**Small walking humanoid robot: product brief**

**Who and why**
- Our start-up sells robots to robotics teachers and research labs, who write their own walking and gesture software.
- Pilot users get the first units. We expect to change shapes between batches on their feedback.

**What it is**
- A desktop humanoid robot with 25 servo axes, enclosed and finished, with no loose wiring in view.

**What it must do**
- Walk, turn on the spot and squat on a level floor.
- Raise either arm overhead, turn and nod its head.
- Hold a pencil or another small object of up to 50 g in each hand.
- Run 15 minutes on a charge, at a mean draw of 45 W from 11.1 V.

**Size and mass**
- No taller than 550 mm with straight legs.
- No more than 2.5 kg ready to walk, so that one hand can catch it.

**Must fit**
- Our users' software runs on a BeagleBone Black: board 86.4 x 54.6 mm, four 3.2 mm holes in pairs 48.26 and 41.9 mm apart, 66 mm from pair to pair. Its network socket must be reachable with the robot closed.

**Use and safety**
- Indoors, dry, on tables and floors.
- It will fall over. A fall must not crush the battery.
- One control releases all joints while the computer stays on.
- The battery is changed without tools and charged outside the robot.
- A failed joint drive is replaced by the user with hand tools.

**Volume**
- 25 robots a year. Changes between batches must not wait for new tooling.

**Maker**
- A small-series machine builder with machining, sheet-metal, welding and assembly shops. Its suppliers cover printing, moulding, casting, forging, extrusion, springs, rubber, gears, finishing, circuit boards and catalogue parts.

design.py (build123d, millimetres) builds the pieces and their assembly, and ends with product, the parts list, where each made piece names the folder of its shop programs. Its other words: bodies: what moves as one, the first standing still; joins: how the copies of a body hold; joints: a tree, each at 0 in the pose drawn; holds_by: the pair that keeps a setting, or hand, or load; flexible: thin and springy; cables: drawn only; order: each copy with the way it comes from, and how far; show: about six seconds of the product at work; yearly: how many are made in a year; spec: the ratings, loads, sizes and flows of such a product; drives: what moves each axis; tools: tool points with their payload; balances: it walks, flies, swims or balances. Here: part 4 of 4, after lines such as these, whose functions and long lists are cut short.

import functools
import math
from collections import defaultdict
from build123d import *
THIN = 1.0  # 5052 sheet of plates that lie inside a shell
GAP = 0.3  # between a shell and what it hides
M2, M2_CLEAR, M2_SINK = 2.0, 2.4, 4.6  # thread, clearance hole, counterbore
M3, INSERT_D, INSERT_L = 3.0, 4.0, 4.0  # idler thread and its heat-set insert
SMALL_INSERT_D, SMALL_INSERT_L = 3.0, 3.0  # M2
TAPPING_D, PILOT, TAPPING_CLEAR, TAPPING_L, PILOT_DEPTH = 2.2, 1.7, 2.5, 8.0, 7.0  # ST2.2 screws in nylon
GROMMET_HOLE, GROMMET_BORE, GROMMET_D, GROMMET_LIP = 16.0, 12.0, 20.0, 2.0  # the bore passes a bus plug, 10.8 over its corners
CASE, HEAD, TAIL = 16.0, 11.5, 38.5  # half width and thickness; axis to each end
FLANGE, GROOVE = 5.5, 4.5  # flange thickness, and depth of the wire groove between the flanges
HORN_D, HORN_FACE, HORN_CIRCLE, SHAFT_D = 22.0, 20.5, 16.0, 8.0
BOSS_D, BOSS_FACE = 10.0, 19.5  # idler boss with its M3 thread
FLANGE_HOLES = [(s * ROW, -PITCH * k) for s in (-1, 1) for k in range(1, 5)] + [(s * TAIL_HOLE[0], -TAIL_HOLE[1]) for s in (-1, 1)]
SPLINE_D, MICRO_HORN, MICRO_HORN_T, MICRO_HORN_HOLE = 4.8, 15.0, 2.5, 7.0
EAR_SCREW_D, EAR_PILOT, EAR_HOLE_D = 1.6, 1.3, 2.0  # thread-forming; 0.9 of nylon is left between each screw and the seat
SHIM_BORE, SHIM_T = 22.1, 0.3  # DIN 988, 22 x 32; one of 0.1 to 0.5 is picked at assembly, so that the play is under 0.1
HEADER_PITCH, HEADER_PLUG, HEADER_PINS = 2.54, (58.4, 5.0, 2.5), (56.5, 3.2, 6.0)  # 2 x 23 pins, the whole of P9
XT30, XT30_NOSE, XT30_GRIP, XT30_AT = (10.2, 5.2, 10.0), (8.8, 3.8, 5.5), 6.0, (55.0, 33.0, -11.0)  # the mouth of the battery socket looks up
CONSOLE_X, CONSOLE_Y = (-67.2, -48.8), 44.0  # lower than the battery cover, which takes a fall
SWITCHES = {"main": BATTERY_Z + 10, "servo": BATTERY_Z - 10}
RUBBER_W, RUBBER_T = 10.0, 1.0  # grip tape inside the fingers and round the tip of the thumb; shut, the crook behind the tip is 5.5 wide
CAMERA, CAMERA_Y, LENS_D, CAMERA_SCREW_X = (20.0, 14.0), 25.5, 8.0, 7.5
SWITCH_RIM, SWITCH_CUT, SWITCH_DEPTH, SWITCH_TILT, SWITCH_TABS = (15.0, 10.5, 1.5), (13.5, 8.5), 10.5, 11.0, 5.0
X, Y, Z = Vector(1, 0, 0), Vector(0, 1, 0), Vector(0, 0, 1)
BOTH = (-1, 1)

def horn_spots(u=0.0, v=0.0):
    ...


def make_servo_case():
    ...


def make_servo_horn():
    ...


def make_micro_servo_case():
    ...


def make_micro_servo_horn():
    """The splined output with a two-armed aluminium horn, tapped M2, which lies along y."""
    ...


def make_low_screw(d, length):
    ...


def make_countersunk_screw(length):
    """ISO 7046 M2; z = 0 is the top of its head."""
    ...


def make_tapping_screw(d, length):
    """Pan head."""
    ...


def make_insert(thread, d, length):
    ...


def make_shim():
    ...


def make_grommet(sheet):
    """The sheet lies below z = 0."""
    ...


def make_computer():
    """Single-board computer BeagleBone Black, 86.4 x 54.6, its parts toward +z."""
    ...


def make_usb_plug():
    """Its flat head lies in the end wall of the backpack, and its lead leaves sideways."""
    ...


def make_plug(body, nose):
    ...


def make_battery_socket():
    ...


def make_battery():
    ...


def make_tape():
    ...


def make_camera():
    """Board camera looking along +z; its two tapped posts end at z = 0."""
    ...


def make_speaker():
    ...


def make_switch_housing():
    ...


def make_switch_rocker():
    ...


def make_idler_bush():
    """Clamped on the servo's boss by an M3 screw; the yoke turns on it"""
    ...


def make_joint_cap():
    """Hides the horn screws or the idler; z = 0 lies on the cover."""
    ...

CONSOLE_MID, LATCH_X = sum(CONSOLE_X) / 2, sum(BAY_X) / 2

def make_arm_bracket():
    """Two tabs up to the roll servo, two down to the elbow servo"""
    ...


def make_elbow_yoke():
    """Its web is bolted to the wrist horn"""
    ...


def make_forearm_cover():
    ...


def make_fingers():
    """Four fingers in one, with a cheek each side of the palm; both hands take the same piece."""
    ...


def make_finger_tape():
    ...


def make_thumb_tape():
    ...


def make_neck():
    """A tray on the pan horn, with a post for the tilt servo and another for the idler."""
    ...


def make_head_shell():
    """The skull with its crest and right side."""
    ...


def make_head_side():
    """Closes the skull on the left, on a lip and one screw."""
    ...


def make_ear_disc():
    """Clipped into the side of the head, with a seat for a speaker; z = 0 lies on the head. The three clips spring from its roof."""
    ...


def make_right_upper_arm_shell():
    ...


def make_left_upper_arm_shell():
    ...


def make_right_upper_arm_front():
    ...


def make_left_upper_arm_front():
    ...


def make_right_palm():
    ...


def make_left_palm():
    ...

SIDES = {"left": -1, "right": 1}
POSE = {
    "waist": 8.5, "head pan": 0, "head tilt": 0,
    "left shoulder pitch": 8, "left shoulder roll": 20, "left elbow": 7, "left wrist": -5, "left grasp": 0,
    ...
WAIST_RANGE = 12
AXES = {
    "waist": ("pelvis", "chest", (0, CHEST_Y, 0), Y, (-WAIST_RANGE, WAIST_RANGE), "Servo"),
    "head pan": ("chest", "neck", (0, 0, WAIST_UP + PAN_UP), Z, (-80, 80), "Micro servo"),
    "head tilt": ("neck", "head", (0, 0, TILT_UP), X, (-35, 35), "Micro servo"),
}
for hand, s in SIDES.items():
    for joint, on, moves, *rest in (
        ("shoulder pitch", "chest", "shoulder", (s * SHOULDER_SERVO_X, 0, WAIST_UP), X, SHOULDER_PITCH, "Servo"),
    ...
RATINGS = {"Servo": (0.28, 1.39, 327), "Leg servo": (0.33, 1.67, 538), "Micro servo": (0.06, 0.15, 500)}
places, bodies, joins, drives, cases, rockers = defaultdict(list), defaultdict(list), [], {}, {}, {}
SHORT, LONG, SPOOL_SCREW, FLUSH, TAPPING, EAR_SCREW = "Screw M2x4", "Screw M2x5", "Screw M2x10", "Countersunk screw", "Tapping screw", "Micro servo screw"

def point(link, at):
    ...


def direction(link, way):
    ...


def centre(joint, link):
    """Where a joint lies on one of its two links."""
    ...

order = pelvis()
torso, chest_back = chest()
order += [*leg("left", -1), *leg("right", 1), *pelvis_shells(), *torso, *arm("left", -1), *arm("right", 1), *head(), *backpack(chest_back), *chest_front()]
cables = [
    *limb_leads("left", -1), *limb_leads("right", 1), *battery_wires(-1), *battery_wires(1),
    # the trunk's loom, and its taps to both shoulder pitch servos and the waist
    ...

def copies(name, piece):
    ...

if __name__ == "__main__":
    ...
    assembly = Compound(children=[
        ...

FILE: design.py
        *copies("Arm bracket", make_arm_bracket()),  # Arm bracket
        *copies("Right upper arm shell", make_right_upper_arm_shell()),  # Right upper arm shell
        *copies("Left upper arm shell", make_left_upper_arm_shell()),  # Left upper arm shell
        *copies("Right upper arm front", make_right_upper_arm_front()),  # Right upper arm front
        *copies("Left upper arm front", make_left_upper_arm_front()),  # Left upper arm front
        *copies("Elbow yoke", make_elbow_yoke()),  # Elbow yoke
        *copies("Forearm cover", make_forearm_cover()),  # Forearm cover
        *copies("Right palm", make_right_palm()),  # Right palm
        *copies("Left palm", make_left_palm()),  # Left palm
        *copies("Fingers", make_fingers()),  # Fingers
        *copies("Neck", make_neck()),  # Neck
        *copies("Head shell", make_head_shell()),  # Head shell
        *copies("Head side", make_head_side()),  # Head side
        *copies("Ear disc", make_ear_disc()),  # Ear disc
        *copies("Joint cap", make_joint_cap()),  # Joint cap
        *copies("Idler bush", make_idler_bush()),  # Idler bush
        *copies("Servo case", make_servo_case()),  # Servo case
        *copies("Servo horn", make_servo_horn()),  # Servo horn
        *copies("Leg servo case", make_servo_case()),  # Leg servo case
        *copies("Leg servo horn", make_servo_horn()),  # Leg servo horn
        *copies("Micro servo case", make_micro_servo_case()),  # Micro servo case
        *copies("Micro servo horn", make_micro_servo_horn()),  # Micro servo horn
        *copies("Computer", make_computer()),  # Computer
        *copies("Header plug", make_plug(HEADER_PLUG, HEADER_PINS)),  # Header plug
        *copies("USB plug", make_usb_plug()),  # USB plug
        *copies("Battery", make_battery()),  # Battery
        *copies("Battery plug", make_plug((*XT30[:2], XT30_GRIP), XT30_NOSE)),  # Battery plug
        *copies("Battery socket", make_battery_socket()),  # Battery socket
        *copies("Finger tape", make_finger_tape()),  # Finger tape
        *copies("Thumb tape", make_thumb_tape()),  # Thumb tape
        *copies("Hook-and-loop tape", make_tape()),  # Hook-and-loop tape
        *copies("Camera", make_camera()),  # Camera
        *copies("Speaker", make_speaker()),  # Speaker
        *copies("Switch housing", make_switch_housing()),  # Switch housing
        *copies("Switch rocker", make_switch_rocker()),  # Switch rocker
        *copies("Shim ring", make_shim()),  # Shim ring
        *copies("Arm grommet", make_grommet(THIN)),  # Arm grommet
        *copies("Screw M2x4", make_low_screw(M2, 4)),  # Screw M2x4
        *copies("Countersunk screw", make_countersunk_screw(5)),  # Countersunk screw
        *copies("Screw M2x5", make_low_screw(M2, 5)),  # Screw M2x5
        *copies("Screw M2x10", make_low_screw(M2, 10)),  # Screw M2x10
        *copies("Idler screw", make_low_screw(M3, 8)),  # Idler screw
        *copies("Tapping screw", make_tapping_screw(TAPPING_D, TAPPING_L)),  # Tapping screw
        *copies("Micro servo screw", make_tapping_screw(EAR_SCREW_D, TAPPING_L)),  # Micro servo screw
        *copies("Insert", make_insert(M3, INSERT_D, INSERT_L)),  # Insert
        *copies("Small insert", make_insert(M2, SMALL_INSERT_D, SMALL_INSERT_L)),  # Small insert
    ])

SKELETON = ["Pelvis plate", "Waist bracket", "Hip yoke", "Hip bracket", "Thigh plate", "Shank channel", "Ankle bracket", "Foot yoke", "Foot plate", "Chest plate",
    "Shoulder yoke", "Arm bracket", "Elbow yoke"]
SHELLS = ["Pelvis back", "Pelvis front", "Hip yoke cover", "Right hip outer cover", "Left hip outer cover", "Right hip inner cover", "Left hip inner cover",
    "Thigh shell", "Shank cover", "Ankle cover", "Ankle front cover", "Foot rim", "Chest back", "Chest front", "Chest top", "Battery cover", "Backpack tray", "Backpack lid", "Shoulder cover",
    "Right upper arm shell", "Left upper arm shell", "Right upper arm front", "Left upper arm front", "Forearm cover", "Right palm", "Left palm", "Fingers", "Neck",
    "Head shell", "Head side", "Ear disc"]


def made(name, material, finish):
    return {"folder": name.lower().replace(" ", "_"), "material": material, "finish": finish}


def tapped(d, spots, start, end):
    return [{"male": False, "d": d, "pitch": {M2: 0.4, M3: 0.5}[d], "from": [*spot, start], "to": [*spot, end]} for spot in spots]


def low_screw(d, length):
    return {"bought": f"low head machine screw M{d:g}x{length}, cross recess, with thread lock patch", "material": "steel", "finish": "zinc steel",
            "threads": [{"male": True, "d": d, "pitch": {M2: 0.4, M3: 0.5}[d], "from": [0, 0, 0], "to": [0, 0, -length]}]}


def bus_servo(kind, name):
    flanges = tapped(M2, FLANGE_HOLES, CASE, CASE - FLANGE) + tapped(M2, FLANGE_HOLES, -CASE, FLANGE - CASE)
    return {f"{kind} case": {"bought": name, "material": "pa6, glass-filled", "finish": "black plastic", "grams": 52, "threads": flanges + tapped(M3, [(0, 0)], -BOSS_FACE, 6 - BOSS_FACE)},
            f"{kind} horn": {"bought": name, "material": "pom", "finish": "black plastic", "grams": 2.6, "threads": tapped(M2, horn_spots(), HORN_FACE, CASE + GAP)}}


# The gait, at 2.26 kg. It stands nearly upright, so that a knee holds 0.22 N m on two feet and 0.4 on one. In a step the trunk leans over the carrying foot, with that arm out.
# That hip roll holds 0.97 N m as the other foot leaves the floor and 0.61 at full lean (1.12 if it stood upright on one leg), of 1.67 at stall. Its root mean square in walking
# is about 0.5, against 0.33 for hours: the robot walks in bouts, two fifths of the time. The controller reads each servo's temperature over the bus, and at 60 C it ends
# the step and stands on both feet, before the servo's own cut-out at 70 C would drop it.
CROUCH, LEAN, SWAY = 12, 18, 4  # of thigh and shank; sideways, of the pelvis and of the carrying leg
STAND = {"hip pitch": CROUCH, "knee": 2 * CROUCH, "ankle pitch": CROUCH}
CARRY = STAND | {"hip roll": LEAN - SWAY, "ankle roll": -SWAY, "shoulder roll": 90, "elbow": 10}
STEP = {"hip yaw": 10, "hip roll": -LEAN / 2, "hip pitch": 45, "knee": 70, "ankle pitch": 25, "ankle roll": LEAN / 2, "shoulder pitch": -20, "shoulder roll": 8, "elbow": 30}


def stance(**angles):
    angles = STAND | {name.replace("_", " "): angle for name, angle in angles.items()}
    return {joint: angles.get(joint.removeprefix("left ").removeprefix("right "), 0) - POSE[joint] for joint in AXES}


def stride(hand):
    """That leg swings forward. Hips, chest and the other arm go over the other foot."""
    angles = {f"{side} {joint}": angle for side in SIDES for joint, angle in (STEP if side == hand else CARRY).items()} | {"waist": -WAIST_RANGE * SIDES[hand]}
    return stance() | {joint: angle - POSE[joint] for joint, angle in angles.items()}


MICRO = "hobby servo micro 9 g, plastic gears, potentiometer, 5 V, 0.15 N m, with aluminium horn tapped M2"
SWITCH = "miniature snap-in rocker switch KCD11, on-off, 3 A"

product = {
    "name": "Small humanoid robot, 25 servo axes",
    "yearly": 25,
    "pieces": {
        **{name: made(name, "aluminium 5052-H32", "anodised aluminium") for name in SKELETON},
        **{name: made(name, "PA12", "white plastic") for name in SHELLS},
        "Sole pad": made("Sole pad", "rubber", "light grey rubber"),
        "Joint cap": made("Joint cap", "acetal (POM)", "white plastic"),
        "Idler bush": made("Idler bush", "acetal (POM)", "white plastic"),
        "Thrust ring": made("Thrust ring", "acetal (POM)", "white plastic"),
        "Shoulder spool": made("Shoulder spool", "aluminium 6061-T6", "anodised aluminium"),
        "Hub board": made("Hub board", "FR4", "green"),
        "Cape": made("Cape", "FR4", "green"),
        **bus_servo("Servo", "bus servo AX-12A, 12 V, 1.5 N m, 254:1, potentiometer, 300 deg"),
        **bus_servo("Leg servo", "bus servo AX-18A, 12 V, 1.8 N m, 254:1, potentiometer, 300 deg"),
        "Micro servo case": {"bought": MICRO, "material": "pa6, glass-filled", "finish": "black plastic", "grams": 8.3},
        "Micro servo horn": {"bought": MICRO, "material": "aluminium 6061-T6", "finish": "anodised aluminium", "grams": 1.3,
                             "threads": tapped(M2, [(0, s * MICRO_HORN_HOLE) for s in BOTH], MICRO_HORN, MICRO_HORN - MICRO_HORN_T)},
        "Computer": {"bought": "single-board computer BeagleBone Black, 86.4 x 54.6, 1 GHz, 5 V 2.5 W", "material": "FR4", "finish": "black plastic", "grams": 40},
        "Battery": {"bought": "lithium polymer battery 3S, 11.1 V, 1.3 Ah, 25C, with protection, thermistor and XT30 plug", "material": "lithium polymer", "finish": "dark grey plastic", "grams": 110},
        "Battery plug": {"bought": "XT30U plug, female, 15 A", "material": "pa66", "finish": "yellow plastic", "grams": 0.9},
        "Battery socket": {"bought": "XT30U socket, male, 15 A", "material": "pa66", "finish": "yellow plastic", "grams": 0.9},
        "Header plug": {"bought": "pin header 2 x 23, 2.54 pitch, 3 A a pin", "material": "pbt", "finish": "black plastic", "grams": 2.7},
        "USB plug": {"bought": "low right-angle USB type A plug", "material": "pbt", "finish": "black plastic", "grams": 2},
        **{name: {"bought": f"self-adhesive rubber grip tape {RUBBER_W:g} x {RUBBER_T:g}, {length} long", "material": "rubber", "finish": "light grey rubber", "grams": 0.4, "flexible": True}
           for name, length in (("Finger tape", 31), ("Thumb tape", 28))},
        "Hook-and-loop tape": {"bought": "self-adhesive hook-and-loop tape 20 x 25, closed pair", "material": "nylon", "finish": "black plastic", "grams": 0.4},
        "Camera": {"bought": "USB board camera 20 x 14, 5 V 0.5 W", "material": "FR4", "finish": "black plastic", "grams": 3, "threads": tapped(M2, [(s * CAMERA_SCREW_X, 0) for s in BOTH], 0, -4.5)},
        "Speaker": {"bought": "small loudspeaker 16 x 3, 8 ohm, 0.5 W", "material": "steel", "finish": "black plastic", "grams": 1.3},
        "Switch housing": {"bought": SWITCH, "material": "pa66", "finish": "white plastic", "grams": 1.4},
        "Switch rocker": {"bought": SWITCH, "material": "pa66", "finish": "white plastic", "grams": 0.5},
        "Arm grommet": {"bought": f"rubber grommet for a {GROMMET_HOLE:g} mm hole, {GROMMET_HOLE:g} x {GROMMET_BORE:g}, {THIN:g} mm panel", "material": "rubber", "finish": "black rubber", "grams": 1.1, "flexible": True},
        "Shim ring": {"bought": f"shim ring DIN 988, 22 x 32 x {SHIM_T:g}", "material": "stainless steel 304", "finish": "stainless steel", "grams": 1.0},
        FLUSH: {"bought": "countersunk screw ISO 7046 M2x5, cross recess, with thread lock patch", "material": "steel", "finish": "zinc steel",
                "threads": [{"male": True, "d": M2, "pitch": 0.4, "from": [0, 0, -1.2], "to": [0, 0, -5]}]},
        SHORT: low_screw(M2, 4),
        LONG: low_screw(M2, 5),
        SPOOL_SCREW: low_screw(M2, 10),
        "Idler screw": low_screw(M3, 8),
        TAPPING: {"bought": f"TAPPING {TAPPING_D:g}x{TAPPING_L:g}"},
        EAR_SCREW: {"bought": f"TAPPING {EAR_SCREW_D:g}x{TAPPING_L:g}"},
        "Insert": {"bought": "INSERT M3x4"},
        "Small insert": {"bought": "INSERT M2x3"},
    },
    "bodies": dict(bodies),
    "joins": joins,
    "joints": [
        *({"name": joint, "type": "hinge", "on": on, "moves": moves, "at": point(on, centre(joint, on)), "axis": direction(on, axis), "range": [end - POSE[joint] for end in ends]}
          for joint, (on, moves, _, axis, ends, _) in AXES.items()),
        *({"name": f"{name} power", "type": "hinge", "on": "chest", "moves": f"{name} rocker", "at": point("chest", (CONSOLE_MID, CONSOLE_Y + SWITCH_RIM[2] / 2, z)), "axis": direction("chest", X),
           "range": [0, 2 * SWITCH_TILT], "holds_by": rockers[name]} for name, z in SWITCHES.items()),
    ],
    "drives": [{"joint": joint, "by": drives[joint], **dict(zip(("rated", "peak", "speed"), RATINGS[axis[5]]))} for joint, axis in AXES.items()],
    "tools": [{"on": f"Fingers-{k}", "at": point(f"{hand} fingers", (-s * 12, 0, -40)), "payload_kg": 0.05} for k, (hand, s) in enumerate(SIDES.items(), 1)],
    "balances": True,
    "cables": cables,
    "order": order,
    "show": [
        {"move": stride("right"), "seconds": 1.0},
        {"move": stance(head_pan=50, head_tilt=-25, shoulder_pitch=80, shoulder_roll=8, elbow=10, wrist=-50, grasp=55), "seconds": 1.0},
        {"move": stance(head_pan=-50, head_tilt=20, shoulder_pitch=30, shoulder_roll=8, elbow=95, wrist=30), "seconds": 1.0},
        {"move": stride("left"), "seconds": 0.8},
        {"move": stance(shoulder_roll=90, grasp=40), "seconds": 0.7},
        {"move": stride("right"), "seconds": 0.7},
        {"move": dict.fromkeys(AXES, 0), "seconds": 1.0},
    ],
    "spec": {"grams": 2000, "volts": 11.1, "watts": 45, "run_hours": 0.25},
}
